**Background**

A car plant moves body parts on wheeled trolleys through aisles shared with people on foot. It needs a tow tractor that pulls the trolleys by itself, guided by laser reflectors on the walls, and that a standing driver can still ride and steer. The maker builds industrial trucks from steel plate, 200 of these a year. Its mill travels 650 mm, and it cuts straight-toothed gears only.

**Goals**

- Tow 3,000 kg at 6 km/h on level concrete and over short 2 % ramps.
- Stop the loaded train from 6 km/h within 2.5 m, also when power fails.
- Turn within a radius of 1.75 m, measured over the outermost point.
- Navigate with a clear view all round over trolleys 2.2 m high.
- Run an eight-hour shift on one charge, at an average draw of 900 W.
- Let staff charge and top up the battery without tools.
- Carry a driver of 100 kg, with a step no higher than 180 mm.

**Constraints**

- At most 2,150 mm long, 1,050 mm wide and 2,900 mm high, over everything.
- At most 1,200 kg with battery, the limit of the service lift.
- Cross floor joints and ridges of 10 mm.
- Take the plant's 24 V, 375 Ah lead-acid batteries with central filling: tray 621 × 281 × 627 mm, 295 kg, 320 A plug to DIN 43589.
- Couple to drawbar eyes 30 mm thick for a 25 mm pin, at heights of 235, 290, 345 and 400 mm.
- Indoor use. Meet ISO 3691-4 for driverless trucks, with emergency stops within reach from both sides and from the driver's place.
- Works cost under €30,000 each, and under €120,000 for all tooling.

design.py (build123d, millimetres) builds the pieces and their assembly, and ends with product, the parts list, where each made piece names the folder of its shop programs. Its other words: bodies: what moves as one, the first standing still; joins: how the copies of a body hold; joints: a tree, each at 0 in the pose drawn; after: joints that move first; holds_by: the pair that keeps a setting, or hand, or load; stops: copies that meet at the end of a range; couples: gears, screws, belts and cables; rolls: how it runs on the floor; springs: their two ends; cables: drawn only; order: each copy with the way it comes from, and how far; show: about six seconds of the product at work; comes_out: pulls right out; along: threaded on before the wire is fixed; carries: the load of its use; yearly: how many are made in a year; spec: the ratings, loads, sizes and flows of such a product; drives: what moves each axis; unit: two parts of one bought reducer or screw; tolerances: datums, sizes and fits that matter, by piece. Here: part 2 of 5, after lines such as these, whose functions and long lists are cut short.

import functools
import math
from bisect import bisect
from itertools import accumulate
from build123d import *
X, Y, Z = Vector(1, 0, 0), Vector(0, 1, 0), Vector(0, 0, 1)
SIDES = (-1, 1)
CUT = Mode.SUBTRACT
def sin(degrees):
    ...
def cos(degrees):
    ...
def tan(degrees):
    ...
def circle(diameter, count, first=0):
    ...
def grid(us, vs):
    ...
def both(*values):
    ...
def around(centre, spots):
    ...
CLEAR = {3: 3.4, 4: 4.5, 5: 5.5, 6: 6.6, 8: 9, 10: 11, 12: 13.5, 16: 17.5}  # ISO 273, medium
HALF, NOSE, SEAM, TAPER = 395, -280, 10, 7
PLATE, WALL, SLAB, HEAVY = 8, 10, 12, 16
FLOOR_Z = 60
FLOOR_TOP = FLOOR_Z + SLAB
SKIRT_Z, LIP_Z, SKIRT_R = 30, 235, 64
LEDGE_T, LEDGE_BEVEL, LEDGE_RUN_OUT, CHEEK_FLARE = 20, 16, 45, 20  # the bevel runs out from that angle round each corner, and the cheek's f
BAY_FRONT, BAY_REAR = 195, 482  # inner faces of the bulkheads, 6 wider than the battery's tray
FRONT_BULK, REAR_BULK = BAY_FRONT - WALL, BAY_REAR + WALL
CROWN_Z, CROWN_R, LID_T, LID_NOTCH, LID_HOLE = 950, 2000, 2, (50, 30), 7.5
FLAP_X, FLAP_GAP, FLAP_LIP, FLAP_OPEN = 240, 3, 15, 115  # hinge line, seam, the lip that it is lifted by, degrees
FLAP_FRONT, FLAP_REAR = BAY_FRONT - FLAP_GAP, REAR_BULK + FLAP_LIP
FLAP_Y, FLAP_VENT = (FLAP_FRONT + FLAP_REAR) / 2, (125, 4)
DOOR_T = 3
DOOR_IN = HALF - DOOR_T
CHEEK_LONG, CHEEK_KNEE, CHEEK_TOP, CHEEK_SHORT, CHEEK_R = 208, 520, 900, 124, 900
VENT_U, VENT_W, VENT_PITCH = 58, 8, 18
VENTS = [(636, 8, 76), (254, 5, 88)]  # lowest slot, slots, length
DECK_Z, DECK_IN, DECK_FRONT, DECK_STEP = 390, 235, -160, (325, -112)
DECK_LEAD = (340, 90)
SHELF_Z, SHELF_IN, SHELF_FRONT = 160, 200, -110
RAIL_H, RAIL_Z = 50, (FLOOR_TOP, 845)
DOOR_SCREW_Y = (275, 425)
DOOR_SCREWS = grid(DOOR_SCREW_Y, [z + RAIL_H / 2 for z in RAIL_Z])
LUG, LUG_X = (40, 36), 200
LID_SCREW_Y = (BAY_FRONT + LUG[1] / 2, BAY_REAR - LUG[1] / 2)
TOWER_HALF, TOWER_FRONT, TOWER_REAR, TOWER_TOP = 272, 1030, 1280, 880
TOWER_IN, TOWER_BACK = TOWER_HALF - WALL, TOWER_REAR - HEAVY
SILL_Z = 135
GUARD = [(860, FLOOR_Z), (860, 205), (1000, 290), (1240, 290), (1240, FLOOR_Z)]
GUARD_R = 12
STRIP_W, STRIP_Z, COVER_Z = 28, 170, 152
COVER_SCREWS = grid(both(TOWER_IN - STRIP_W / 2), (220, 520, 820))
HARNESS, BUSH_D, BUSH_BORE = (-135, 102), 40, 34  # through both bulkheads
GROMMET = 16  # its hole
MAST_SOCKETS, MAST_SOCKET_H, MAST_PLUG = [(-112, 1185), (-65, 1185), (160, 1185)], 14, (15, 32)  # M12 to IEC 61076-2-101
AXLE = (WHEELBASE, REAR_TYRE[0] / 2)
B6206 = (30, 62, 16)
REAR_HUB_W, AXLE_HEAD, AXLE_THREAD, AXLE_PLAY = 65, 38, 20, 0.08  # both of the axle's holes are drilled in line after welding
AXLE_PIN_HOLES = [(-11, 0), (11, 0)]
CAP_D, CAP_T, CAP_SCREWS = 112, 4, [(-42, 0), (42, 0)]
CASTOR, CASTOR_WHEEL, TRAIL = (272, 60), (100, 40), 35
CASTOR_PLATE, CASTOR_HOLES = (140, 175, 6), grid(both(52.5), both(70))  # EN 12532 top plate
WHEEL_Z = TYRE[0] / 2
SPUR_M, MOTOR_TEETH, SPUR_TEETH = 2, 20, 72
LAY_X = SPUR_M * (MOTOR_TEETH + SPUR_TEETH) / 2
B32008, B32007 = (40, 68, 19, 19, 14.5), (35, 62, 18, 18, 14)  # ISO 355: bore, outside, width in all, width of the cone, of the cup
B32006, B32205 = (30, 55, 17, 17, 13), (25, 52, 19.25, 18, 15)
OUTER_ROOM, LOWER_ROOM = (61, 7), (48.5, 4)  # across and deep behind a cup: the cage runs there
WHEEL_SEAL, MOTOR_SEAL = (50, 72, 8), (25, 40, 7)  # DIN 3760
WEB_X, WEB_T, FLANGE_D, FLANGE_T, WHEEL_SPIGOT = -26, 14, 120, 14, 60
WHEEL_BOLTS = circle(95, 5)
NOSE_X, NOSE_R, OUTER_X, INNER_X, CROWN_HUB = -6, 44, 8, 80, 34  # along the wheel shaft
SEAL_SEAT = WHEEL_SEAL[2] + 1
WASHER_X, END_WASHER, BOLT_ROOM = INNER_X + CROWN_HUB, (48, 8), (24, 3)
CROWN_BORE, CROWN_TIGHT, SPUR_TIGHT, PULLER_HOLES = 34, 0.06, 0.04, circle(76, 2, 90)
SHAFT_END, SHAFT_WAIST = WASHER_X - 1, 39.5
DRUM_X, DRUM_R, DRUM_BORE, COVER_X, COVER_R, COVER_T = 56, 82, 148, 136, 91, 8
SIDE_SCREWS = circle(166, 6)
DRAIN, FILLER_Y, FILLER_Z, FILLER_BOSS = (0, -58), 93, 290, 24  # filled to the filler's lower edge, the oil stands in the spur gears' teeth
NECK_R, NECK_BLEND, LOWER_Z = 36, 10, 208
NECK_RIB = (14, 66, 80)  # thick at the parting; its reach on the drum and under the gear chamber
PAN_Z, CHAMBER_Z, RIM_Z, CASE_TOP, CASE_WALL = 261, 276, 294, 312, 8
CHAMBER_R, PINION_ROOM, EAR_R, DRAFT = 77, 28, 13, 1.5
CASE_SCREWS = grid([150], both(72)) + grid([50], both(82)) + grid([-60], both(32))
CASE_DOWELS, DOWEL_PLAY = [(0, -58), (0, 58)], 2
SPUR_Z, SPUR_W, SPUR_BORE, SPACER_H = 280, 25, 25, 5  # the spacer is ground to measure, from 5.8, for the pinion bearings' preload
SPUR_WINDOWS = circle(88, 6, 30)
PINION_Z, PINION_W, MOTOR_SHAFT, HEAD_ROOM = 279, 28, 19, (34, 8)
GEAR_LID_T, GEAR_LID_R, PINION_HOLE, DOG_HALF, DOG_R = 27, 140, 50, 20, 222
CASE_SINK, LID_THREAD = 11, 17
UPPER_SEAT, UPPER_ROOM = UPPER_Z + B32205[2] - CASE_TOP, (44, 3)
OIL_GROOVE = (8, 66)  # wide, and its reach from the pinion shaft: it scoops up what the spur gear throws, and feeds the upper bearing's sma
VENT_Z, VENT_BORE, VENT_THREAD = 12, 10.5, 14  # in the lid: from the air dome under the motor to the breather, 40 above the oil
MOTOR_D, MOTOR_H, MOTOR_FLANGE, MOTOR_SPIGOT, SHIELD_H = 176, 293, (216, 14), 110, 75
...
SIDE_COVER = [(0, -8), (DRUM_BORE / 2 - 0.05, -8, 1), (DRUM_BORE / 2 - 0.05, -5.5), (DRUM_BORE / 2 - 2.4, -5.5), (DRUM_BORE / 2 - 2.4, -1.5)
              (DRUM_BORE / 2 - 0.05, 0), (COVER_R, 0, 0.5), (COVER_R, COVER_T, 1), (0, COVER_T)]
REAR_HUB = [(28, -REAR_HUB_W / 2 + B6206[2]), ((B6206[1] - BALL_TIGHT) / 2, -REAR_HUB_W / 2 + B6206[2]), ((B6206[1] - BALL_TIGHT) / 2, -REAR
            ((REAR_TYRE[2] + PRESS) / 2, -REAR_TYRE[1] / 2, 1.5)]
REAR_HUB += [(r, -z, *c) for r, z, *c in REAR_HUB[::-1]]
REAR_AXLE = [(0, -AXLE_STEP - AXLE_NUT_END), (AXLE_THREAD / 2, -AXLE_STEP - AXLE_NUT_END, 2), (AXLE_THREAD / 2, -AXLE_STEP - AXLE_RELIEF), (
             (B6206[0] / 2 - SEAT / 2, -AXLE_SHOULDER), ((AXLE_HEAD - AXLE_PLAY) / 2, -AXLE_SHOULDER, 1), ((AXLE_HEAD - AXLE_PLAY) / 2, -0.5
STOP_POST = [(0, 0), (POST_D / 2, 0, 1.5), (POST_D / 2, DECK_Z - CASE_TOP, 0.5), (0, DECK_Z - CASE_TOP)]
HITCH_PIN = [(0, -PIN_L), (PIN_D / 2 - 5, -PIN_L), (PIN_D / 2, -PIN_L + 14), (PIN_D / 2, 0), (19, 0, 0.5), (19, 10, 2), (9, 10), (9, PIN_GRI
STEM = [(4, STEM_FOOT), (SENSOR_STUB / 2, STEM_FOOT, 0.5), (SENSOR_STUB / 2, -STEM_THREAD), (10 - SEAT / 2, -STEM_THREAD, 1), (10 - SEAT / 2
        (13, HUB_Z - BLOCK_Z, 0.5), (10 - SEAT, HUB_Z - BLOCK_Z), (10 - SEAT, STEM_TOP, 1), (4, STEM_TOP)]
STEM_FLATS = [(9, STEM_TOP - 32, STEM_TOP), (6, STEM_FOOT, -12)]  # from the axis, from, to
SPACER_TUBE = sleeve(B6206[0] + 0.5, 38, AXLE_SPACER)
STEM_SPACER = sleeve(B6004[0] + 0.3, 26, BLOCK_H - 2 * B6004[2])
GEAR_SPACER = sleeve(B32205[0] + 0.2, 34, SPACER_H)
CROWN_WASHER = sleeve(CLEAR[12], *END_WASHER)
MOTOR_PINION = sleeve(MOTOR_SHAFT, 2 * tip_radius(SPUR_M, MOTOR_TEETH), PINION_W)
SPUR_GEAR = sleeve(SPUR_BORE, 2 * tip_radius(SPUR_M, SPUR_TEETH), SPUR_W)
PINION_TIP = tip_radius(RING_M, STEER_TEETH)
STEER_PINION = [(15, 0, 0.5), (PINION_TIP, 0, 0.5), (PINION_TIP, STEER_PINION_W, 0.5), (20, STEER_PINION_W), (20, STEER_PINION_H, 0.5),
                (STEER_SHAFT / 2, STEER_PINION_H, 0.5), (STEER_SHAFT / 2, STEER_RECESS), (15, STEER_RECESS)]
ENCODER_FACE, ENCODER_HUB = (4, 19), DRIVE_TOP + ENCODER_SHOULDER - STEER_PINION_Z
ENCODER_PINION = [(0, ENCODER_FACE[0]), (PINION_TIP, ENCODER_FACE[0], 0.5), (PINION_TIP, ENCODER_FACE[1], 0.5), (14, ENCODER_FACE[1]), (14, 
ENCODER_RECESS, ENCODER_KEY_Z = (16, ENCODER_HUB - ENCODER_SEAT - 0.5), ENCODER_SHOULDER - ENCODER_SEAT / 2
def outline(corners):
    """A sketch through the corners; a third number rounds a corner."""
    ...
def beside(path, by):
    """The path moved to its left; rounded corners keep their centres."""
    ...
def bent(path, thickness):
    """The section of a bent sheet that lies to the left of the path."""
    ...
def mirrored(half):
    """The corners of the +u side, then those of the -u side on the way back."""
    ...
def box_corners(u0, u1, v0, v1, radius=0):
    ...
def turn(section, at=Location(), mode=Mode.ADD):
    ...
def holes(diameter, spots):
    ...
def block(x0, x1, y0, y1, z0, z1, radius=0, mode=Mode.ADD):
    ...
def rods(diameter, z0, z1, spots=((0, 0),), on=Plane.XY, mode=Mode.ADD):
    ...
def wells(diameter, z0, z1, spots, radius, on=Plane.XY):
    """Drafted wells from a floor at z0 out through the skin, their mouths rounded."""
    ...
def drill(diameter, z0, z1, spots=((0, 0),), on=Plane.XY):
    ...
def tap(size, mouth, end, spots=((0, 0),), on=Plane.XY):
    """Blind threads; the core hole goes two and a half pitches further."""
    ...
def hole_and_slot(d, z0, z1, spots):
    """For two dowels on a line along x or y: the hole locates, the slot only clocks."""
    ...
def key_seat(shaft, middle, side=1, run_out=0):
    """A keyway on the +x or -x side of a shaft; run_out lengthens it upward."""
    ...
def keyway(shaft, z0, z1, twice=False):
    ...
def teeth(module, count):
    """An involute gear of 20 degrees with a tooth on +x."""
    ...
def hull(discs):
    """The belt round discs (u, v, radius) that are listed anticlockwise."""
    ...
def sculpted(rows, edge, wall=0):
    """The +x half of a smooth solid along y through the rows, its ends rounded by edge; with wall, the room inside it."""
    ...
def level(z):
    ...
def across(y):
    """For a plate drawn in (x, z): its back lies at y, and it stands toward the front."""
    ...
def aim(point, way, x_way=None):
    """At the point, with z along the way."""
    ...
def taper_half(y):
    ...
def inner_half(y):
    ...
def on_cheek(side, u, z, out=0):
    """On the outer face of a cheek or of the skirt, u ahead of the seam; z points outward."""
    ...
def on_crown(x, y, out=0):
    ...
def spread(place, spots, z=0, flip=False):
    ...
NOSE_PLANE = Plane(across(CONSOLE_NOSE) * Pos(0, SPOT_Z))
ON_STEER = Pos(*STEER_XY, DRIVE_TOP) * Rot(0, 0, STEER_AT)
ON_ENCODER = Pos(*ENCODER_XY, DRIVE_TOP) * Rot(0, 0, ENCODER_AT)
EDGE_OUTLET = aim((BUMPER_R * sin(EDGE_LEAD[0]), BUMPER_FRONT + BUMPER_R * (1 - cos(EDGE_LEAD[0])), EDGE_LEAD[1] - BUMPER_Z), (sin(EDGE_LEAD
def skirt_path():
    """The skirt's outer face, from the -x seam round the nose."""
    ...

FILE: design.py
def make_cheek():
    with BuildPart() as cheek:
        with BuildSketch():
            with BuildLine():
                toe, heel = (CHEEK_LONG + CHEEK_FLARE, LIP_Z + 3), (CHEEK_LONG, LIP_Z + 3 + CHEEK_FLARE)
                Polyline((CHEEK_SHORT, CHEEK_TOP), (0, CHEEK_TOP), (0, LIP_Z), (toe[0], LIP_Z), toe)
                RadiusArc(toe, heel, CHEEK_FLARE)
                Line(heel, (CHEEK_LONG, CHEEK_KNEE))
                RadiusArc((CHEEK_LONG, CHEEK_KNEE), (CHEEK_SHORT, CHEEK_TOP), -CHEEK_R)
            make_face()
            fillet(vertices().group_by(Axis.Y)[-1].sort_by(Axis.X)[-1], 25)
            for lowest, count, length in VENTS:
                with Locations(*[(VENT_U, lowest + k * VENT_PITCH) for k in range(count)]):
                    SlotOverall(length, VENT_W, mode=CUT)
            holes(CLEAR[6], HOOD_SCREWS + TOP_SCREWS)
            holes(PLUG_HOLE, [CHEEK_STOP])
            holes(4, around(CHEEK_STOP, grid(both(STOP_SCREWS[1][0]), both(STOP_SCREWS[1][1]))))  # either diagonal, so that one cheek serves both sides
        extrude(amount=PLATE)
    return cheek.part


def make_deck():
    with BuildPart() as deck:
        with BuildSketch():
            add(outline([(DECK_IN, DECK_FRONT, 10), (DECK_STEP[0], DECK_FRONT, 10), (*DECK_STEP, 10), (inner_half(DECK_STEP[1]), DECK_STEP[1]),
                         (inner_half(SEAM), SEAM), (inner_half(SEAM), FRONT_BULK), (DECK_IN, FRONT_BULK)]))
            holes(12, grid([DRIVE_BOLT_X], DRIVE_BOLT_Y))
            holes(10, [(DRIVE_BOLT_X, DRIVE_DOWEL_Y)])
            holes(BUSH_D, [DECK_LEAD])
        extrude(amount=SLAB)
    return deck.part


def make_castor_shelf():
    with BuildPart() as shelf:
        with BuildSketch():
            add(outline([(SHELF_IN, SHELF_FRONT, 20), (inner_half(SHELF_FRONT), SHELF_FRONT), (inner_half(SEAM), SEAM), (inner_half(SEAM), FRONT_BULK), (SHELF_IN, FRONT_BULK)]))
            holes(12, around(CASTOR, CASTOR_HOLES))
        extrude(amount=SLAB)
    return shelf.part


def make_side_web():
    """Behind the door, it leads the drive wheel's load from deck and shelf into the front bulkhead"""
    with BuildPart() as web:
        extrude(outline(box_corners(SEAM, FRONT_BULK, SHELF_Z + SLAB, DECK_Z - SLAB)), PLATE)
    return web.part


def make_door_rail():
    with BuildPart() as rail:
        with BuildSketch():
            add(outline(box_corners(BAY_FRONT, BAY_REAR, 0, RAIL_H)))
            holes(8, grid(DOOR_SCREW_Y, [RAIL_H / 2]))
            holes(CLEAR[8], [(LOCK[0], LOCK[1] - FLOOR_TOP)])
        extrude(amount=PLATE)
    return rail.part


def make_lid_lug():
    with BuildPart() as lug:
        with BuildSketch():
            Rectangle(*LUG)
            holes(6, [(0, 0)])
        extrude(amount=PLATE)
    return lug.part


def make_tower_side():
    with BuildPart() as side:
        with BuildSketch():
            add(outline([(REAR_BULK, FLOOR_TOP), (TOWER_BACK, FLOOR_TOP), (TOWER_BACK, TOWER_TOP), (TOWER_FRONT, TOWER_TOP), (TOWER_FRONT, GUARD[2][1]),
                         (*GUARD[2], GUARD_R + PLATE), (*GUARD[1], GUARD_R + PLATE), (GUARD[0][0], SILL_Z, 5), (REAR_BULK, SILL_Z)]))
            holes(B6206[0], [AXLE])
            holes(10, FOOT_SCREWS)
            holes(MAST_DOWEL[0], FOOT_DOWELS)
        extrude(amount=WALL)
    return side.part


def make_rear_plate():
    with BuildPart() as plate:
        with BuildSketch():
            add(outline(box_corners(-TOWER_HALF, TOWER_HALF, FLOOR_Z, TOWER_TOP)))
            holes(16, HITCH_BOLTS)
            holes(6, CONTROL_SCREWS)
        extrude(amount=HEAVY)
    return plate.part


def make_tower_top():
    with BuildPart() as top:
        with BuildSketch():
            add(outline(box_corners(-TOWER_IN, TOWER_IN, TOWER_FRONT, TOWER_BACK)))
            holes(8, REST_SCREWS)
            holes(20, MAST_SOCKETS)
            holes(BUTTON_HOLE, INCHING + [ANTENNA])
            holes(CLEAR[6], around(BEACON, BEACON_SCREWS))
            holes(14, [BEACON])
        extrude(amount=PLATE)
    return top.part


def make_cover_strip():
    with BuildPart() as strip:
        with BuildSketch():
            add(outline(box_corners(-STRIP_W / 2, STRIP_W / 2, STRIP_Z, TOWER_TOP - PLATE)))
            holes(6, [(0, z) for x, z in COVER_SCREWS if x > 0])
        extrude(amount=PLATE)
    return strip.part


def guard_path():
    return [GUARD[-1], *[(*p, GUARD_R + PLATE) for p in GUARD[-2:0:-1]], GUARD[0]]


def make_guard_band():
    with BuildPart() as band:
        extrude(bent(guard_path(), PLATE), HALF - PLATE - TOWER_HALF)
    return band.part


def make_guard_plate():
    with BuildPart() as plate:
        with BuildSketch():
            add(outline(guard_path()))
            holes(AXLE_HEAD, [AXLE])
            holes(8, around(AXLE, CAP_SCREWS))
        extrude(amount=PLATE)
    return plate.part


# ---------------------------------------------------------------- rear wheels
def make_rear_hub():
    with BuildPart() as hub:
        turn(REAR_HUB)
    return hub.part


def make_rear_axle():
    with BuildPart() as axle:
        turn(REAR_AXLE)
        drill(6, 0, -8, AXLE_PIN_HOLES)  # for a pin spanner
    return axle.part


def make_axle_spacer():
    with BuildPart() as spacer:
        turn(SPACER_TUBE)
    return spacer.part


def make_axle_cap():
    with BuildPart() as cap:
        with BuildSketch():
            Circle(CAP_D / 2)
            holes(CLEAR[8], CAP_SCREWS)
        extrude(amount=CAP_T)
    return cap.part


# ---------------------------------------------------------------- traction gearbox
AXLE_PLANE = Plane((0, 0, WHEEL_Z), x_dir=Y, z_dir=X)
ON_AXLE = AXLE_PLANE.location
ON_FILLER = aim((LAY_X, 0, FILLER_Z), -Y)
ON_VENT = aim((-GEAR_LID_R, 0, VENT_Z), -X)
LAY = [(LAY_X, 0)]


def case_rim():
    ears = sorted(CASE_SCREWS, key=lambda p: math.atan2(p[1], p[0] - LAY_X) % math.tau)
    return hull([(LAY_X, 0, CHAMBER_R + CASE_WALL), *[(*p, EAR_R) for p in ears]])


def drafted(sketch, foot, top, top_draft=0):
    """A prism whose underside rises from the parting, y = 0."""
    reach = 2 * CHAMBER_R
    with BuildPart() as prism:
        extrude(level(foot) * sketch, top - foot, dir=Z)
        wedge = [(0, foot), (reach, foot + reach * tan(DRAFT)), (reach, top - reach * tan(top_draft)), (0, top)]
        extrude(Plane.YZ.location * outline(mirrored(wedge)), 3 * CHAMBER_R, both=True, mode=Mode.INTERSECT)
    return prism.part


def housing_body(stock=0):
    """The casting's outside, with stock on the three faces that are machined."""
    with BuildPart() as body:
        turn([(0, NOSE_X - stock), (NOSE_R, NOSE_X - stock), (NOSE_R, DRUM_X - 6), (NOSE_R + 6, DRUM_X), (DRUM_R - 8, DRUM_X + 2), (DRUM_R, DRUM_X + 10),
              (DRUM_R, COVER_X - 26), (COVER_R, COVER_X - 18), (COVER_R, COVER_X + stock), (0, COVER_X + stock)], ON_AXLE)
        neck = [(0, WHEEL_Z + 40), (NECK_R, WHEEL_Z + 40), (NECK_R, PAN_Z + 2, NECK_BLEND), (NECK_R + NECK_BLEND + 1, PAN_Z + 2), (NECK_R + NECK_BLEND + 1, CHAMBER_Z), (0, CHAMBER_Z)]
        revolve(Pos(LAY_X, 0) * Plane.XZ.location * outline(neck), Axis((LAY_X, 0, 0), Z))
        with BuildPart():  # two ribs lead pull and braking from the drum into the chamber's wall
            thick, low, high = NECK_RIB
            extrude(Plane.YZ.offset(LAY_X).location * outline(mirrored([(low, WHEEL_Z + 43), (high, PAN_Z), (high, CHAMBER_Z)])), thick, both=True)
            thin = thick / 2 - (high + 1) * tan(DRAFT)
            extrude(Pos(LAY_X, 0) * outline(mirrored([(thin, -high - 1), (thick / 2, 0), (thin, high + 1)])), CHAMBER_Z, dir=Z, mode=Mode.INTERSECT)
        add(drafted(hull([(LAY_X, 0, CHAMBER_R + CASE_WALL - 0.5), (0, 0, PINION_ROOM + CASE_WALL)]), PAN_Z, RIM_Z + 6))
        add(drafted(case_rim(), RIM_Z, CASE_TOP + stock, DRAFT * bool(stock)))
        turn([(0, CHAMBER_R), (FILLER_BOSS / 2 + 1, CHAMBER_R), (FILLER_BOSS / 2, FILLER_Y), (0, FILLER_Y)], ON_FILLER)
    return body.part


def housing_core(prints=0):
    """The cored rooms: gear chamber, neck, drum and nose."""
    with BuildPart() as core:
        turn([(0, NOSE_X - prints), (28, NOSE_X - prints), (28, 32), (35, 36), (35, DRUM_X - 3), (28, DRUM_X), (28, INNER_X), (40, INNER_X), (42, DRUM_X + 9), (DRUM_BORE / 2 - 9, DRUM_X + 11), (DRUM_BORE / 2 - 2.5, DRUM_X + 17),
              (DRUM_BORE / 2 - 2.5, COVER_X + prints), (0, COVER_X + prints)], ON_AXLE)
        rods(46, WHEEL_Z + 46, CHAMBER_Z, LAY)
        with BuildPart():
            extrude(level(CHAMBER_Z) * hull([(LAY_X, 0, CHAMBER_R), (0, 0, PINION_ROOM)]), CASE_TOP - CHAMBER_Z + prints, dir=Z)
            fillet(faces().sort_by(Axis.Z)[0].edges(), 4)
    return core.part


def make_gear_housing():
    with BuildPart() as housing:
        add(housing_body())
        add(housing_core(), mode=CUT)
        drill(B32008[1] - TIGHT, NOSE_X, OUTER_X + B32008[2], on=AXLE_PLANE)
        drill(OUTER_ROOM[0], NOSE_X, OUTER_X + B32008[2] + OUTER_ROOM[1], on=AXLE_PLANE)
        drill(WHEEL_SEAL[1] - TIGHT, NOSE_X, NOSE_X + SEAL_SEAT, on=AXLE_PLANE)
        drill(B32007[1] - TIGHT, INNER_X - B32007[2], INNER_X + 1, on=AXLE_PLANE)
        drill(DRUM_BORE, COVER_X - 10, COVER_X, on=AXLE_PLANE)
        turn([(0, COVER_X - 1), (DRUM_BORE / 2, COVER_X - 1), (DRUM_BORE / 2 + 1, COVER_X), (0, COVER_X)], ON_AXLE, CUT)
        drill(B32006[1] - TIGHT, LOWER_Z, CHAMBER_Z, LAY)
        drill(LOWER_ROOM[0], LOWER_Z - LOWER_ROOM[1], LOWER_Z, LAY)
        drill(HEAD_ROOM[0], CHAMBER_Z - HEAD_ROOM[1], CHAMBER_Z)
        drill(12, CHAMBER_R - 2, FILLER_Y, on=Plane(ON_FILLER))
        tap(6, COVER_X, COVER_X - 14, SIDE_SCREWS, AXLE_PLANE)
        drill(8, RIM_Z - 1, CASE_TOP, CASE_SCREWS)
        drill(8, CASE_TOP - 11, CASE_TOP, CASE_DOWELS)
    return housing.part


def gear_lid_sketch():
    with BuildSketch() as sketch:
        Circle(GEAR_LID_R)
        add(case_rim())
        add(outline(box_corners(-DOG_HALF, DOG_HALF, -DOG_R, 0, 4)))  # the dog that meets the stop posts
    return sketch.sketch


def make_gear_lid():
    top = GEAR_LID_T
    with BuildPart() as lid:
        extrude(gear_lid_sketch(), top, dir=Z)
        drill(MOTOR_SPIGOT, top - 5, top)
        drill(PINION_HOLE, 0, top)
        drill(B32205[1] - TIGHT, 0, UPPER_SEAT, LAY)
        drill(UPPER_ROOM[0], 0, UPPER_SEAT + UPPER_ROOM[1], LAY)
        with BuildSketch():
            with Locations((LAY_X + OIL_GROOVE[1] / 2, 0)):
                SlotCenterToCenter(OIL_GROOVE[1], OIL_GROOVE[0])
        extrude(amount=UPPER_SEAT + UPPER_ROOM[1], mode=CUT)
        drill(12, 0, -VENT_THREAD, on=Plane(ON_VENT))
        drill(VENT_BORE, 0, -GEAR_LID_R, on=Plane(ON_VENT))
        drill(CLEAR[8], 0, top, CASE_SCREWS)
        drill(15, top - CASE_SINK, top, CASE_SCREWS)
        hole_and_slot(8, 0, 11, CASE_DOWELS)
        drill(8, top - 11, top, RING_DOWELS)
        tap(8, top, top - LID_THREAD, RING_SCREWS + MOTOR_SCREWS)
        drill(TOOLING_D, 0, top, LID_TOOLING)
    return lid.part


def make_side_cover():
    with BuildPart() as cover:
        turn(SIDE_COVER)
        drill(CLEAR[6], 0, COVER_T, SIDE_SCREWS)
        drill(12, -8, COVER_T, [DRAIN])
        room, deep = BOLT_ROOM[0] / 2, BOLT_ROOM[1] - 8
        turn([(0, -8), (room, -8), (room, deep), (0, deep + room / tan(59))], mode=CUT)  # for the head of the crown wheel's bolt
    return cover.part

def make_wheel_shaft():
    with BuildPart() as shaft:
        turn(WHEEL_SHAFT)
        drill(12, WEB_X, WEB_X + FLANGE_T, WHEEL_BOLTS)
        tap(12, SHAFT_END, SHAFT_END - 24)
        for s in SIDES:
            key_seat(CROWN_BORE, CROWN_KEY_X, s, run_out=6)
    return shaft.part


def make_crown_washer():
    with BuildPart() as washer:
        turn(CROWN_WASHER)
    return washer.part


def make_drive_hub():
    with BuildPart() as hub:
        turn(DRIVE_HUB)
        drill(CLEAR[12], WEB_X - WEB_T, WEB_X, WHEEL_BOLTS)
    return hub.part


def make_gear_spacer():
    with BuildPart() as spacer:
        turn(GEAR_SPACER)
    return spacer.part


def make_motor_pinion():
    with BuildPart() as pinion:
        extrude(teeth(SPUR_M, MOTOR_TEETH), PINION_W, dir=Z)
        turn([(r + (r > MOTOR_SHAFT) * 0.01, *rest) for r, *rest in MOTOR_PINION], mode=Mode.INTERSECT)
        keyway(MOTOR_SHAFT, 0, PINION_W)
    return pinion.part


def make_spur_gear():
    with BuildPart() as gear:
        extrude(teeth(SPUR_M, SPUR_TEETH), SPUR_W, dir=Z)
        turn([(r + (r > SPUR_BORE) * 0.01, *rest) for r, *rest in SPUR_GEAR], mode=Mode.INTERSECT)
        keyway(SPUR_BORE, 0, SPUR_W)
        drill(22, 0, SPUR_W, SPUR_WINDOWS)
    return gear.part


def make_lead_plate():
    """Under the brake's screws; its two prongs carry the cleat of the motor's leads."""
    with BuildPart() as plate:
        with BuildSketch():
            add(outline([(*corner, 30) for corner in circle(BRAKE[0] / cos(30), 6, 30)]))
            add(outline(box_corners(-21, 21, PHASE_Y - CLEAT[1] / 2, 0, 3)))
            Circle(BRAKE[0] / 2 - 20, mode=CUT)
            add(outline(box_corners(-7, 7, PHASE_Y - CLEAT[1], PHASE_Y + 9, 5)), mode=CUT)
            holes(CLEAR[6], BRAKE_SCREWS)
            holes(4, CLEAT_SCREWS)
        extrude(amount=LEAD_PLATE_T)
    return plate.part


# ---------------------------------------------------------------- steering
def make_ring_gear():
    with BuildPart() as gear:
        extrude(teeth(RING_M, RING_TEETH), RING_T, dir=Z)
        drill(SLEW_BORE, 0, RING_T)
        drill(SLEW_SPLIT + SLEW_PLAY, RING_T - REGISTER, RING_T)
        drill(CLEAR[8], 0, RING_T, RING_SCREWS)
        hole_and_slot(8, 0, RING_T, RING_DOWELS)
        drill(TOOLING_D, 0, RING_T, RING_TOOLING)
    return gear.part


def make_steering_pinion():
    with BuildPart() as pinion:
        extrude(teeth(RING_M, STEER_TEETH), STEER_PINION_H, dir=Z)
        turn([(r + (r == PINION_TIP) * 0.01, *rest) for r, *rest in STEER_PINION], mode=Mode.INTERSECT)
        keyway(STEER_SHAFT, 0, STEER_PINION_H)
    return pinion.part


def make_encoder_pinion():
    with BuildPart() as pinion:
        extrude(teeth(RING_M, STEER_TEETH), ENCODER_HUB, dir=Z)
        turn([(r + (r == PINION_TIP) * 0.01, *rest) for r, *rest in ENCODER_PINION], mode=Mode.INTERSECT)
        drill(ENCODER_SHAFT, 0, ENCODER_HUB)
        drill(ENCODER_RECESS[0], 0, ENCODER_RECESS[1])
        keyway(ENCODER_SHAFT, 0, ENCODER_HUB)
    return pinion.part


def drive_plate_sketch():
    with BuildSketch() as sketch:
        add(outline(DRIVE_OUTLINE))
        Circle(SLEW_SPLIT / 2, mode=CUT)
    return sketch.sketch


def make_drive_plate():
    with BuildPart() as plate:
        extrude(drive_plate_sketch(), DRIVE_T, dir=Z)
        drill(SLEW_D + SLEW_PLAY, 0, SLEW_SEAT)
        drill(STEER_PILOT, 0, DRIVE_T, [STEER_XY])
        drill(ENCODER_PILOT, 0, DRIVE_T, [ENCODER_XY])
        drill(CLEAR[10], 0, DRIVE_T, SLEW_SCREWS)
        drill(CLEAR[12], 0, DRIVE_T, grid(both(DRIVE_BOLT_X), DRIVE_BOLT_Y))
        hole_and_slot(10, 0, DRIVE_T, grid(both(DRIVE_BOLT_X), [DRIVE_DOWEL_Y]))
        drill(CLEAR[16], 0, DRIVE_T, POSTS)
        drill(TOOLING_D, 0, DRIVE_T, PLATE_TOOLING)
        drill(12, 0, DRIVE_T, [CENTRE_SWITCH])
        tap(8, DRIVE_T, DRIVE_T - 10, [tuple(p.position)[:2] for p in spread(ON_STEER, STEER_SCREWS)])
        tap(4, DRIVE_T, DRIVE_T - 9, [tuple(p.position)[:2] for p in spread(ON_ENCODER, ENCODER_SCREWS)])
    return plate.part


def make_stop_post():
    top = DECK_Z - CASE_TOP
    with BuildPart() as post:
        turn(STOP_POST)
        tap(16, top, top - 26)
    return post.part


# ---------------------------------------------------------------- covers
@functools.cache
def hood_body(wall=0, foot=LIP_Z - 40, rear=COVER_REAR + 40):
    """The skin of hood and top cover, or what lies one wall inside it: crowned, tapered, with the tray and its boss."""
    crown_axis = Axis((0, 0, CROWN_Z - CROWN_R), Y)
    top = lambda y: CROWN_Z + (y - COVER_REAR) * tan(HOOD_FALL) - wall / cos(HOOD_FALL)
    half = lambda y: inner_half(y) - (HOOD_GAP + wall) / cos(TAPER)
    brow = HOOD_BROW + 0.95 * wall
    with BuildPart() as body:
        profile = outline([(HOOD_FRONT + wall, foot - 100), (rear + 100, foot - 100), (rear + 100, top(rear + 100)), (brow, top(brow), BROW_R - wall), (HOOD_FRONT + wall, HOOD_KNEE, KNEE_R - wall)])
        revolve((Plane.YZ.location * profile).rotate(crown_axis, -25), crown_axis, 50)
        extrude(level(foot) * outline(mirrored([(half(NOSE), NOSE), (half(rear), rear)])), CROWN_Z, dir=Z, mode=Mode.INTERSECT)
        flanks = [f for f in faces().filter_by(GeomType.PLANE) if abs(f.normal_at().X) > 0.9]
        fillet([e for f in flanks for e in f.edges() if e.center().Z > foot + 1 and e.center().Y < rear - 1], HOOD_R - wall)
        with BuildPart(mode=CUT):
            with BuildSketch(Plane.XY.offset(HOOD_SEAM)):
                with Locations((0, TRAY_BACK - 200)):
                    RectangleRounded(TRAY_W + 2 * wall, 400 + 2 * wall, TRAY_R + wall)
                with Locations((0, TRAY_BACK + 10)):
                    Circle(BOSS_R - wall, mode=CUT)
                fillet([v for v in vertices() if abs(v.X) < BOSS_R + 5 and abs(v.Y - TRAY_BACK - wall) < 1], 18 + wall)
            extrude(amount=400)
            split(bisect_by=Plane((0, HOOD_BROW, TRAY_Z), z_dir=(0, -sin(HOOD_FALL), cos(HOOD_FALL))).offset(-wall))
            fillet(faces().sort_by(Axis.Z)[0].edges(), 8 + wall)
        fillet(edges(Select.NEW), TRAY_EDGE - wall)
        skin = HOOD_FRONT + (HOOD_BROW - HOOD_FRONT) * (CREASE_Z - HOOD_KNEE) / (top(HOOD_BROW) + wall - HOOD_KNEE)
        middle = skin + CREASE_DEEP - CREASE_R
        bow = Axis((0, middle - CREASE_BOW, 0), Z)
        with BuildSketch(Plane.YZ, mode=Mode.PRIVATE) as crease:
            with Locations((middle, CREASE_Z)):
                Circle(CREASE_R + wall)
        revolve(crease.sketch.rotate(bow, -1.25), bow, 2.5, mode=CUT)
    return body.part


def hood_shell(z0, z1, rear, screws):
    with BuildPart() as shell:
        add(hood_body())
        add(hood_body(HOOD_T), mode=CUT)
        block(-HALF - 10, HALF + 10, NOSE, rear, z0, z1, mode=Mode.INTERSECT)
        for s in SIDES:
            for spot in screws:
                drill(NUT_D, 0, -20, on=Plane(on_cheek(s, *spot)))
    return shell.part


def make_hood():
    return hood_shell(LIP_Z + 1, HOOD_SEAM - 1, HOOD_REAR, HOOD_SCREWS)


NOTCHES = [tuple(on_cheek(s, *CHEEK_STOP, -PLATE - HOOD_GAP - HOOD_T / 2).position)[:2] for s in SIDES]


def make_top_cover():
    with BuildPart() as cover:
        add(hood_shell(HOOD_SEAM + 1, CROWN_Z + 10, COVER_REAR, TOP_SCREWS))
        for spot in NOTCHES:
            turn([(0, HOOD_SEAM), (NOTCH_W / 2, HOOD_SEAM), (NOTCH_W / 2, NOTCH_TOP), (0, NOTCH_TOP + NOTCH_W / 2 / tan(59))], Pos(spot), CUT)
    return cover.part


def crown_angle(x):
    return math.degrees(math.asin(x / CROWN_R))


def crowned(arc, y0, y1):
    """Sheet that is rolled to the crown, so many degrees to each side."""
    crown_axis = Axis((0, 0, CROWN_Z - CROWN_R), Y)
    revolve((Plane.YZ.location * outline(box_corners(y0, y1, CROWN_Z - LID_T, CROWN_Z))).rotate(crown_axis, -arc), crown_axis, 2 * arc)


FLAP_ARC = (crown_angle(HALF) - crown_angle(FLAP_X + FLAP_GAP / 2)) / 2
FLAP_VENTS = grid([0], both(FLAP_VENT[0] / 2 + 8))


def make_battery_lid():
    with BuildPart() as lid:
        crowned(crown_angle(HALF), COVER_REAR + 3, FLAP_FRONT - FLAP_GAP)
        crowned(crown_angle(FLAP_X - FLAP_GAP / 2), FLAP_FRONT - FLAP_GAP, REAR_BULK)
        block(-LID_NOTCH[0], LID_NOTCH[0], BAY_REAR - LID_NOTCH[1], REAR_BULK, CROWN_Z - 10, CROWN_Z + 1, mode=CUT)
        for x, y in grid(both(LUG_X), LID_SCREW_Y):
            drill(LID_HOLE, 1, -4, on=Plane(on_crown(x, y)))
    return lid.part


def make_battery_flap():
    """Raised by hand to charge and water the battery; its slots lie beside the tray, not over the cells."""
    with BuildPart() as flap:
        crowned(FLAP_ARC, FLAP_FRONT - FLAP_Y, FLAP_REAR - FLAP_Y)
        with BuildSketch(Plane.XY.offset(CROWN_Z + 1)):
            with Locations(*FLAP_VENTS):
                SlotOverall(*FLAP_VENT, rotation=90)
        extrude(amount=-2 * LID_T, mode=CUT)
    return flap.part


def make_battery_door():
    with BuildPart() as door:
        with BuildSketch():
            add(outline(box_corners(SEAM + 4, REAR_BULK, DOOR_Z, DOOR_TOP, 6)))
            holes(CLEAR[8] + 1, DOOR_SCREWS)
            holes(32, [LOCK])
            with Locations(DOOR_PULL):
                RectangleRounded(58, 44, 10, mode=CUT)
            with Locations(DOOR_SLOT, (DOOR_SLOT[0], DOOR_SLOT[1] - 22)):
                SlotOverall(220, 4, mode=CUT)
        extrude(amount=DOOR_T)
    return door.part


def make_battery_stop():
    """A channel on the floor between the tray's end and the door rail; either way round."""
    inner, outer, bend = BATTERY[0] / 2 + LOCK_PLAY, DOOR_IN - PLATE, 2 * LOCK_T
    with BuildPart() as stop:
        section = bent([(inner, LOCK_TOP), (inner, FLOOR_TOP, bend), (outer, FLOOR_TOP, bend), (outer, FLOOR_TOP + RAIL_H)], LOCK_T)
        extrude(Plane.XZ.location * section, BAY_REAR - BAY_Y - 10, both=True)
        drill(8, outer - LOCK_T, outer, grid(both(BAY_Y - LOCK[0]), [LOCK[1]]), Plane.YZ)
    return stop.part


def make_knee_pad():
    with BuildPart() as pad:
        with BuildSketch():
            add(outline(box_corners(-KNEE_PAD[0] / 2, KNEE_PAD[0] / 2, *KNEE_PAD[2:], 15)))
        extrude(amount=KNEE_PAD[1])
    return pad.part


def make_platform():
    bend = 2 * PLATFORM_T + 1
    with BuildPart() as platform:
        section = bent([(HALF, DOOR_Z), (HALF, PLATFORM_TOP, bend), (-HALF, PLATFORM_TOP, bend), (-HALF, DOOR_Z)], PLATFORM_T)
        extrude(across(PLATFORM_Y) * section, PLATFORM_STEP - PLATFORM_Y, dir=Y)
        root = TONGUE_HALF + 2 * TONGUE_R
        tongue = mirrored([(root, PLATFORM_STEP - 10), (root, PLATFORM_STEP), (TONGUE_HALF, PLATFORM_STEP, TONGUE_R), (TONGUE_HALF, TOWER_FRONT - 4, 5)])
        extrude(level(PLATFORM_Z) * outline(tongue), PLATFORM_T, dir=Z)
        drill(CLEAR[8] + 1, PLATFORM_Z, PLATFORM_TOP, MOUNTS)
        drill(6, PLATFORM_Z, PLATFORM_TOP, PRESENCE)
    return platform.part


def make_mat():
    with BuildPart() as mat:
        with BuildSketch():
            add(outline(box_corners(-HALF + 14, HALF - 14, PLATFORM_Y + 4, PLATFORM_STEP - 3, 12)))
            holes(24, FRONT_MOUNTS)
            with Locations((0, 705)), GridLocations(180, 40, 4, 6):
                SlotOverall(150, 14, mode=CUT)  # two of them lie over the front strikers
        extrude(amount=MAT_T)
    return mat.part


def make_tread_plate():
    with BuildPart() as plate:
        with BuildSketch():
            add(outline(box_corners(-TONGUE_HALF, TONGUE_HALF, PLATFORM_STEP + 3, TOWER_FRONT - 4, 5)))
            holes(CLEAR[8], REAR_MOUNTS + PRESENCE[1:2])
        extrude(amount=TREAD_T)
    return plate.part


def make_tower_cover():
    with BuildPart() as cover:
        with BuildSketch():
            add(outline(box_corners(-TOWER_IN + 2, TOWER_IN - 2, COVER_Z, TOWER_TOP - PLATE - 2, 6)))
            holes(7.5, COVER_SCREWS)
            with Locations((0, 260), (0, 800)), GridLocations(90, 14, 3, 4):
                SlotOverall(70, 5, mode=CUT)  # vents
        extrude(amount=DOOR_T)
    return cover.part


# ---------------------------------------------------------------- backrest
def make_backrest_plate():
    with BuildPart() as plate:
        section = bent([(REST_FOOT, TOWER_TOP), (REST_Y + REST_T, TOWER_TOP, 2 * REST_T + 1), (REST_Y + REST_T, REST_TOP)], REST_T)
        extrude(Plane.YZ.location * section, REST_HALF, both=True)
        drill(CLEAR[8], TOWER_TOP, TOWER_TOP + REST_T, REST_SCREWS)
    return plate.part


def make_backrest_pad():
    wide, high, thick = PAD
    with BuildPart() as pad:
        side = [(-high / 2, 0), (high / 2, 0), (high / 2 - 4, thick, 30), (BOLSTER[0] - high / 2, thick, 60), (BOLSTER[0] / 2 - high / 2, BOLSTER[1] + 12, 30), (4 - high / 2, BOLSTER[1] - 25, 30)]
        extrude(Plane.YZ.location * outline(side), wide / 2, both=True)
        extrude(outline(box_corners(-wide / 2, wide / 2, -high / 2 - 1, high / 2 + 1, 45)), 120, taper=4, mode=Mode.INTERSECT)
    return pad.part


def handle_path():
    apex = HANDLE_KNEE + HANDLE_HALF * tan(HANDLE_RISE)
    return [(-HANDLE_HALF, HANDLE_Z), (-HANDLE_HALF, HANDLE_KNEE), (0, apex), (HANDLE_HALF, HANDLE_KNEE), (HANDLE_HALF, HANDLE_Z)]


def make_grab_handle():
    with BuildPart() as handle:
        with BuildLine() as path:
            FilletPolyline(*handle_path(), radius=HANDLE_R)
        with BuildSketch(Plane((*handle_path()[0], 0), z_dir=Y)):
            Circle(HANDLE_D / 2)
            Circle(HANDLE_D / 2 - HANDLE_WALL, mode=CUT)
        sweep(path=path.wire())
    return handle.part


# ---------------------------------------------------------------- mast
def mast_tube(length, start, end):
    """Square tube along z from 0; each mitre moves its end by tan(angle) times x."""
    reach = TUBE
    with BuildPart() as tube:
        with BuildSketch(Plane.XY.offset(-2 * reach)):
            RectangleRounded(TUBE, TUBE, TUBE_R)
            RectangleRounded(TUBE - 2 * TUBE_WALL, TUBE - 2 * TUBE_WALL, TUBE_R - TUBE_WALL, mode=CUT)
        extrude(amount=length + 4 * reach)
        split(bisect_by=Plane((0, 0, 0), z_dir=(-sin(start), 0, cos(start))))
        split(bisect_by=Plane((0, 0, length), z_dir=(sin(end), 0, -cos(end))))
    return tube.part


MITRES = {"knee": (KNEE_L, MAST_SLANT - 90, MAST_SLANT / 2), "leg": (SHOULDER_Z - KNEE_Z, -MAST_SLANT / 2, MAST_SLANT / 2),
          "shoulder": (SHOULDER_L, -MAST_SLANT / 2, (90 - MAST_SLANT) / 2), "crown": (2 * CROWN_HALF, (MAST_SLANT - 90) / 2, (90 - MAST_SLANT) / 2)}


def make_mast_knee():
    return mast_tube(*MITRES["knee"])


def make_mast_leg():
    stop = (0, MAST_STOP_Z - KNEE_Z)
    with BuildPart() as leg:
        add(mast_tube(*MITRES["leg"]))
        drill(GROMMET, -TUBE, TUBE, [stop], Plane.YZ)
        drill(4, 0, TUBE, around(stop, STOP_SCREWS), Plane.YZ)
    return leg.part


def make_mast_shoulder():
    return mast_tube(*MITRES["shoulder"])


def make_mast_crown():
    with BuildPart() as crown:
        add(mast_tube(*MITRES["crown"]))
        drill(PLUG_HOLE, 0, TUBE, [(0, CROWN_HALF - CAGE_LEAD)], Plane.YZ)
    return crown.part


def make_mast_foot():
    with BuildPart() as foot:
        with BuildSketch():
            add(outline(FOOT))
            holes(CLEAR[10] + 1, FOOT_SCREWS)
            holes(MAST_DOWEL[0], FOOT_DOWELS)
            with Locations(FOOT_HOLE):
                SlotOverall(*FOOT_SLOT, rotation=90, mode=CUT)
        extrude(amount=WALL)
    return foot.part


def make_mast_shim():
    """It slides in from the front, past the loose bolts"""
    front, foot, _ = FOOT[0]
    half = (CLEAR[10] + 1) / 2
    with BuildPart() as shim:
        with BuildSketch():
            add(outline(box_corners(front, TOWER_BACK, foot, TOWER_TOP - 10, 10)))
            add([outline(box_corners(FOOT_Y[0] - half - 2, TOWER_REAR, z - half, z + half, 5)) for z in FOOT_Z], mode=CUT)
        extrude(amount=MAST_SHIM_T)
    return shim.part


def make_cross_panel():
    high, bend = PANEL_H / 2, 2 * PANEL_T
    with BuildPart() as panel:
        section = bent([(high - PANEL_LIP, -PANEL_DEEP), (high, -PANEL_DEEP, bend), (high, 0, bend), (-high, 0, bend), (-high, -PANEL_DEEP, bend), (PANEL_LIP - high, -PANEL_DEEP)], PANEL_T)
        extrude(Plane.YZ.location * section, PANEL_HALF, both=True)
        block(-SCREEN[0] / 2, SCREEN[0] / 2, SCREEN_Z - SCREEN[1] / 2, SCREEN_Z + SCREEN[1] / 2, -PANEL_T, 0, 3, CUT)
        drill(CLEAR[4], 0, -PANEL_T, around((0, SCREEN_Z), SCREEN_SCREWS))
        drill(BUTTON_HOLE, 0, -PANEL_T, BUTTONS + [KEY_SWITCH])
        drill(CLINCH_HOLE, -PANEL_DEEP, PANEL_T - PANEL_DEEP, PANEL_SCREWS)
        drill(20.5, high, high - PANEL_T, [(PANEL_SOCKET[0], -PANEL_SOCKET[1])], Plane.XZ)
    return panel.part


def make_panel_back():
    with BuildPart() as back:
        with BuildSketch():
            RectangleRounded(2 * PANEL_HALF - 12, PANEL_H - 8, 4)
            holes(CLEAR[5], PANEL_SCREWS)
        extrude(amount=PANEL_T)
    return back.part


def make_scanner_guard():
    bend = 2 * CAGE_T
    inside = CAGE_DEEP - bend - CAGE_T
    with BuildPart() as guard:
        extrude(across(inside) * bent([(-CAGE_HALF, CAGE_H), (-CAGE_HALF, 0, bend), (CAGE_HALF, 0, bend), (CAGE_HALF, CAGE_H)], CAGE_T), inside + CAGE_DEEP, dir=-Y)
        extrude(Plane.YZ.location * bent([(0, 0), (CAGE_DEEP, 0, bend), (CAGE_DEEP, CAGE_H)], CAGE_T), CAGE_HALF - bend - CAGE_T, both=True)
        extrude(Plane.YZ.location * outline([(-CAGE_DEEP, CAGE_H - 45), (35 - CAGE_DEEP, CAGE_H), (-CAGE_DEEP, CAGE_H)]), CAGE_HALF, both=True, mode=CUT)
        drill(CLEAR[8], 0, CAGE_T, STUDS)
        drill(PLUG_HOLE, 0, CAGE_T, [(CAGE_LEAD, 0)])
    return guard.part


def make_guard_saddle():
    """Round the crown, it props the scanner guard's floor on each side."""
    half, bend = TUBE / 2 + 0.3 + SADDLE_T, SADDLE_T + TUBE_R
    with BuildPart() as saddle:
        extrude(Plane.YZ.location * bent([(-half, 0), (-half, -TUBE - SADDLE_T, bend), (half, -TUBE - SADDLE_T, bend), (half, 0)], SADDLE_T), SADDLE_HALF, both=True)
    return saddle.part


def make_levelling_plate():
    with BuildPart() as plate:
        with BuildSketch():
            RectangleRounded(180, 116, 10)
            holes(CLEAR[8], STUDS)
            holes(CLEAR[6], LIDAR_SCREWS)
        extrude(amount=LEVEL_T)
    return plate.part


# ---------------------------------------------------------------- bumper
def bumper_path(inset=0):
    apex = BUMPER_FRONT + BUMPER_R - BUMPER_R / cos(BUMPER_SWEEP)
    x = (BUMPER_HALF + (BUMPER_REAR - apex) * tan(BUMPER_TUCK)) / (1 + tan(BUMPER_SWEEP) * tan(BUMPER_TUCK))
    y = apex + x * tan(BUMPER_SWEEP)
    return beside([(-BUMPER_HALF, BUMPER_REAR), (-x, y, BUMPER_CORNER), (0, apex, BUMPER_R), (x, y, BUMPER_CORNER), (BUMPER_HALF, BUMPER_REAR)], inset)


def bumper_plan(inset):
    """The bumper seen from above; it wraps the skirt's corners."""
    with BuildSketch() as plan:
        add(outline(bumper_path(inset)))
        add(outline(beside(skirt_path(), -1)), mode=CUT)
    return plan.sketch


def make_bumper_base():
    with BuildPart() as base:
        with BuildSketch():
            add(bumper_plan(EDGE_T + BUMPER_T))
            holes(4, around((0, SCANNER_Y), CRADLE_SCREWS))
        extrude(amount=BUMPER_T)
    return base.part


def make_bumper_band():
    with BuildPart() as band:
        extrude(bent(bumper_path(EDGE_T), BUMPER_T), SLOT_Z - BUMPER_Z, dir=Z)
        drill(12, 0, -EDGE_T - 10, on=Plane(EDGE_OUTLET))
    return band.part


def make_bumper_back():
    with BuildPart() as back:
        section = bent([(NOSE, BUMPER_FLOOR), (NOSE, BUMPER_UNDER, 2 * BACK_T), (NOSE - BACK_FLANGE, BUMPER_UNDER)], BACK_T)
        extrude(Plane.YZ.location * section, BACK_HALF, both=True)
        wings = mirrored([(taper_half(BUMPER_REAR - 4) + 1.5, BUMPER_REAR - 4), (taper_half(NOSE) + 1.5, NOSE, SKIRT_R + PLATE)])
        extrude(level(BUMPER_FLOOR) * bent(wings, BACK_T), BUMPER_UNDER - BUMPER_FLOOR - 3 * BACK_T, dir=Z)
        drill(CLEAR[12], 0, BACK_T, BUMPER_BOLTS, Plane.XZ.offset(-NOSE))
        drill(BUSH_BORE, 0, BACK_T, [BUMPER_LEAD], Plane.XZ.offset(-NOSE))
        drill(6, BUMPER_UNDER - BACK_T, BUMPER_UNDER, BUMPER_SCREWS)
    return back.part


def make_bumper_rib():
    inner = BUMPER_R - EDGE_T - BUMPER_T
    front, rear = BUMPER_FRONT + BUMPER_R - math.sqrt(inner ** 2 - (RIB_X + BUMPER_T / 2) ** 2), NOSE - BACK_T
    with BuildPart() as rib:
        extrude(outline([(front, BUMPER_FLOOR), (rear, BUMPER_FLOOR), (rear, BUMPER_UNDER - 12), (rear - 7, BUMPER_UNDER - BACK_T), (NOSE - BACK_FLANGE, BUMPER_UNDER - BACK_T),
                         (NOSE - BACK_FLANGE - 20, SLOT_Z - 6, 10), (front, SLOT_Z - 6)]), BUMPER_T)
    return rib.part


def make_bumper_top():
    """It ends over the band, behind the whole stroke of the contact edge."""
    with BuildPart() as top:
        with BuildSketch():
            add(bumper_plan(EDGE_T))
            holes(CLEAR[6] + 1, BUMPER_SCREWS)
        extrude(amount=BUMPER_T)
    return top.part


def make_bumper_facing():
    with BuildPart() as facing:
        with BuildSketch():
            add(bumper_plan(0))
            fillet([v for v in vertices() if abs(v.X) > BUMPER_HALF - 1 and v.Y > BUMPER_REAR - 1], 15)
            holes(13, BUMPER_SCREWS)
        extrude(amount=FACING_T)
    return facing.part


def make_scanner_cradle():
    high, bend = SCANNER_Z - BUMPER_FLOOR, CRADLE_T
    with BuildPart() as cradle:
        half = [(CRADLE_FOOT, CRADLE_T), (CRADLE_HALF, CRADLE_T, bend), (CRADLE_HALF, high, bend + CRADLE_T)]
        extrude(Plane.XZ.location * bent(mirrored(half), CRADLE_T), CRADLE_DEEP / 2, both=True)
        drill(CLEAR[4] + 0.3, 0, CRADLE_T, CRADLE_SCREWS)
        drill(CLEAR[5], high - CRADLE_T, high, SCANNER_SCREWS)
    return cradle.part

# ---------------------------------------------------------------- console and handlebar
def make_column():
    with BuildPart() as column:
        with BuildSketch():
            add(outline(box_corners(-COLUMN_HALF, COLUMN_HALF, COLUMN_Z, COLUMN_TOP, 8)))
            holes(CLEAR[10], COLUMN_SCREWS)
            holes(CLEAR[8], BLOCK_SCREWS)
            holes(5, BRACKET_SCREWS)
            holes(COLUMN_BUSH, [(0, COLUMN_LEAD)])
        extrude(amount=COLUMN_T)
    return column.part


def seal_corners():
    half, deep = COLUMN_SEAL
    return mirrored([(half, BAY_REAR - deep, 4), (half, BAY_REAR), (COLUMN_HALF, BAY_REAR), (COLUMN_HALF, COLUMN_FRONT)])


def make_column_seal():
    """Closed-cell foam round the column; the knife slits that let the leads into their holes are left out"""
    with BuildPart() as seal:
        with BuildSketch():
            add(outline(seal_corners()))
            holes(4, CONSOLE_LEADS)
        extrude(amount=COLUMN_SEAL_T)
    return seal.part


def make_lamp_arm():
    """From the column to the console's nose: it carries the spot lamp and, on a sleeve, the front of one shell"""
    root, front = COLUMN_HALF - ARM_T, CONSOLE_NOSE - HOOD_GAP + SLEEVE_L
    with BuildPart() as arm:
        extrude(bent([(root, COLUMN_FRONT), (root, front, 2 * ARM_T), (ARM_END, front)], ARM_T), ARM_H / 2, both=True)
        drill(6, -front, -front - ARM_T, SPOT_SCREWS[1:], Plane.XZ)
    return arm.part


def make_stem_spacer():
    with BuildPart() as spacer:
        turn(STEM_SPACER)
    return spacer.part


def make_bearing_block():
    half, seat = BLOCK / 2, (B6004[1] - BALL_TIGHT) / 2
    with BuildPart() as housing:
        block(-half, half, -half, half, 0, BLOCK_H)
        lower = [(0, 0), (seat + 0.5, 0), (seat, 0.5), (seat, B6004[2]), (BLOCK_BORE / 2, B6004[2])]
        turn(lower + [(r, BLOCK_H - z) for r, z in lower[::-1]], mode=CUT)
        with BuildSketch(Plane.XY.offset(BLOCK_H)):
            with BuildLine(mode=Mode.PRIVATE) as arc:
                CenterArc((0, 0), STOP_CIRCLE, 270 - BAR_RANGE, 2 * BAR_RANGE)
            SlotArc(arc.wire(), STOP_SLOT)
        extrude(amount=-STOP_DEPTH, mode=CUT)
        tap(8, half, half - 14, [(x, z - BLOCK_Z) for x, z in BLOCK_SCREWS], Plane.XZ)
        for s in SIDES:
            tap(5, s * half, s * (half - 10), SHELL_SCREWS, Plane.YZ)
    return housing.part


def make_handlebar_stem():
    with BuildPart() as stem:
        turn(STEM)
        for flat, z0, z1 in STEM_FLATS:
            block(-10, 10, -15, -flat, z0, z1, mode=CUT)
    return stem.part


def make_handlebar_hub():
    with BuildPart() as hub:
        block(-HUB_HALF, HUB_HALF, HUB_FRONT, HUB_REAR, 0, HUB_H)
        drill(B6004[0], 0, HUB_H)
        drill(BAR_D + 0.1, -HUB_HALF, HUB_HALF, [(GRIP_Y, GRIP_Z)], Plane.YZ)
        drill(STOP_PIN, 0, STOP_PIN_IN + 1, [(0, -STOP_CIRCLE)])
        drill(8, 0, -HUB_FRONT, [(0, GRIP_Z)], Plane.XZ)
        drill(CLEAR[8], -GRIP_Y, -HUB_REAR, [(0, GRIP_Z)], Plane.XZ)
        tap(5, HUB_H, HUB_H - 12, POD_SCREWS)
    return hub.part


def make_cross_bar():
    with BuildPart() as bar:
        rods(BAR_D, -BAR_HALF, BAR_HALF)
        for s in SIDES:
            tap(5, s * BAR_HALF, s * (BAR_HALF - 14), HAND_GUARD_SCREWS)
        drill(8, -BAR_D, BAR_D, on=Plane.YZ)
    return bar.part


def make_hand_guard():
    outer = BAR_HALF + HAND_GUARD_T
    with BuildPart() as guard:
        section = bent([(-outer, HAND_GUARD_END), (-outer, HAND_GUARD_Y, HAND_GUARD_R), (outer, HAND_GUARD_Y, HAND_GUARD_R), (outer, HAND_GUARD_END)], HAND_GUARD_T)
        extrude(section, HAND_GUARD_H / 2, both=True)
        fillet(edges().filter_by(Axis.X).group_by(Axis.Y)[-1], HAND_GUARD_END_R)
        drill(CLEAR[5], -outer, outer, around((GRIP_Y, HAND_GUARD_DROP), HAND_GUARD_SCREWS), Plane.YZ)
    return guard.part


def pod_body(wall=0):
    with BuildPart() as body:
        extrude(outline([(-62 + wall, 80 - wall, 34 - wall), (-46 + wall, -82 + wall, 34 - wall), (46 - wall, -82 + wall, 34 - wall), (62 - wall, 80 - wall, 34 - wall)]), POD_H - wall, dir=Z, taper=4)
        fillet(faces().sort_by(Axis.Z)[-1].edges(), 18 - wall)
        if wall:
            wells(15, HUB_H, POD_H, POD_SCREWS, BOSS_ROOT)
        else:
            wells(10, HUB_H + POD_SEAT, POD_H + 1, POD_SCREWS, WELL_EDGE)
    return body.part


def make_handlebar_pod():
    with BuildPart() as pod:
        add(pod_body())
        add(pod_body(POD_T), mode=CUT)
        with BuildSketch(Plane.XY.offset(HUB_H)):
            with Locations(*POD_RIBS):
                Rectangle(*POD_RIB)
        extrude(amount=POD_H - POD_T - HUB_H, taper=-0.6)
        drill(CLEAR[5], HUB_H, HUB_H + POD_SEAT, POD_SCREWS)
        drill(BUTTON_HOLE, POD_H - POD_T, POD_H, [POD_STOP])
        drill(HORN_D + 0.2, POD_H - POD_T, POD_H, [POD_HORN])
        slot = [(GRIP_Y - 13, -1), (GRIP_Y + 13, -1), (GRIP_Y + 12, GRIP_Z + 18, 11), (GRIP_Y - 12, GRIP_Z + 18, 11)]
        extrude(Plane.YZ.location * outline(slot), 70, both=True, mode=CUT)  # for the bar and the throttle's lead
    return pod.part


@functools.cache
def console_body(wall=0):
    """The right shell's outside with the wells of its screws, or its inside with their bosses."""
    seats, reach = around((BAR_Y, BLOCK_Z), SHELL_SCREWS), 130
    with BuildPart() as body:
        add(sculpted(CONSOLE, CONSOLE_EDGE, wall))
        wells(10 + 2 * wall, BLOCK / 2 + SHELL_SEAT * (not wall), reach, seats, BOSS_ROOT if wall else WELL_EDGE, Plane.YZ)
    return body.part


def console_openings():
    """Round the bearing block and the column, and for the screws."""
    half = BLOCK / 2
    with BuildPart() as openings:
        for wide, y0, y1, z0, z1 in ((half + 1, BAY_REAR - 1, BAY_REAR + BLOCK + 1, BLOCK_TOP - 12, BLOCK_TOP + 5), (COLUMN_HALF + 1, BAY_REAR - CONSOLE_FOOT, BAY_REAR + 1, 940, 985)):
            extrude(level(z0) * outline([(-10, y0 - 1), (wide, y0, 1), (wide, y1, 1), (-10, y1 + 1)]), z1 - z0, dir=Z)
        rods(CLEAR[5], half - 1, half + SHELL_SEAT, around((BAR_Y, BLOCK_Z), SHELL_SCREWS), Plane.YZ)
    return openings.part


def console_rebate(depth, play=0):
    """What lies half a wall inside the shell, from the seam to that depth."""
    with BuildPart() as rebate:
        add(sculpted(CONSOLE, CONSOLE_EDGE, SHELL_T / 2 + play))
        block(0, depth, CONSOLE_NOSE + CONSOLE_EDGE, 2 * BAR_Y, CROWN_Z, HUB_Z, mode=Mode.INTERSECT)
    return rebate.part


@functools.cache
def console_lip():
    with BuildPart() as lip:
        add(mirror(console_rebate(LAP, LAP_PLAY), Plane.YZ, mode=Mode.PRIVATE))
        add([console_body(SHELL_T), console_openings()], mode=CUT)
    return lip.part


@functools.cache
def console_shell():
    with BuildPart() as shell:
        add(console_body())
        add(console_body(SHELL_T), mode=CUT)
        split(bisect_by=Plane.YZ)
        add(console_openings(), mode=CUT)
        drill(NUT_D, 1, -10, SPOT_SCREWS[1:], NOSE_PLANE)
        drill(SPOT_LEAD, 1, -10, on=NOSE_PLANE)
    return shell.part


def make_console_right():
    with BuildPart() as shell:
        add([console_shell(), console_lip()])
    return shell.part


def make_console_left():
    with BuildPart() as shell:
        add(mirror(console_shell() - console_rebate(LAP + 2 * LAP_PLAY), Plane.YZ, mode=Mode.PRIVATE))
    return shell.part


def make_sensor_bracket():
    with BuildPart() as bracket:
        section = bent([(BAR_Y + 30, SENSOR_Z), (BAY_REAR, SENSOR_Z, 2 * SENSOR_T), (BAY_REAR, SENSOR_Z - 46)], SENSOR_T)
        extrude(Plane.YZ.location * section, 40, both=True)
        drill(CLEAR[5] + 0.5, 0, -SENSOR_T, BRACKET_SCREWS, Plane.XZ.offset(-BAY_REAR))
        drill(4, SENSOR_Z - SENSOR_T, SENSOR_Z, around((0, BAR_Y), SENSOR_SCREWS))
        drill(GROMMET, SENSOR_Z - SENSOR_T, SENSOR_Z, [(0, BAR_Y)])
    return bracket.part


# ---------------------------------------------------------------- hitch
def make_hitch_plate():
    with BuildPart() as plate:
        with BuildSketch():
            add(outline(box_corners(-HITCH_HALF, HITCH_HALF, JAW_Z[0] - 15, JAW_Z[-1] + JAW_T + 15, 12)))
            holes(CLEAR[16], HITCH_BOLTS)
        extrude(amount=HEAVY)
    return plate.part


def make_hitch_jaw():
    root = TOWER_REAR + HEAVY - PIN_Y
    with BuildPart() as jaw:
        with BuildSketch():
            add(outline([(-JAW_HALF, root), (JAW_HALF, root), (JAW_HALF, JAW_HALF, JAW_HALF - 5), (-JAW_HALF, JAW_HALF, JAW_HALF - 5)]))
            holes(PIN_D + 1, [(0, 0)])
        extrude(amount=JAW_T)
    return jaw.part


def make_hitch_pin():
    with BuildPart() as pin:
        turn(HITCH_PIN)
        tap(10, PIN_GRIP, PIN_GRIP - 18)
        drill(LOCK_PIN_D + 0.1, -PIN_D, PIN_D, [(0, LOCK_PIN_Z - PIN_TOP)], Plane.YZ)
    return pin.part


# ---------------------------------------------------------------- electrics
def unit_plate(size, middle, thickness, screws, thread, units, extra=()):
    with BuildPart() as plate:
        with BuildSketch():
            with Locations((0, middle)):
                RectangleRounded(*size, 8)
            holes(CLEAR[thread], screws)
            for at, _, d, spots in [*units.values(), *extra]:
                holes(d, around(at, spots))
        extrude(amount=thickness)
    return plate.part


def make_power_plate():
    return unit_plate(POWER_SIZE, POWER_Z, POWER_T, POWER_SCREWS, 8, POWER_UNITS)


def make_control_plate():
    return unit_plate(CONTROL_SIZE, CONTROL_Z, CONTROL_T, CONTROL_SCREWS, 6, CONTROL_UNITS, [(BOARD_AT, BOARD, 3, BOARD_HOLES)])


def make_interface_board():
    with BuildPart() as board:
        with BuildSketch():
            RectangleRounded(*BOARD[:2], BOARD_R)
            holes(3.2, BOARD_HOLES)
        extrude(amount=BOARD[2])
    return board.part


# ---------------------------------------------------------------- bought: standard parts
CAP_HEAD = {3: (5.5, 2.5), 4: (7, 3), 5: (8.5, 4), 6: (10, 5), 8: (13, 6), 10: (16, 8), 12: (18, 10), 16: (24, 14)}  # across, key
BUTTON_HEAD = {4: (7.6, 2.2, 2.5), 5: (9.5, 2.75, 3), 6: (10.5, 3.3, 4), 8: (14, 4.4, 5)}  # across, high, key
HEXAGON = {8: (13, 5.3, 6.8), 10: (16, 6.4, 8.4), 12: (18, 7.5, 10.8), 16: (24, 10, 14.8), 20: (30, 12.5, 18)}  # across flats, head, nut
WASHER = {10: (10.5, 20, 2)}  # bore, outside, thick


def hexagon(flats, z0, z1, mode=Mode.ADD):
    extrude(level(z0) * outline(circle(flats / cos(30), 6)), z1 - z0, dir=Z, mode=mode)


def shank(d, length):
    turn([(0, -length), (d / 2, -length, min(0.6, 0.12 * d)), (d / 2, 0), (0, 0)])
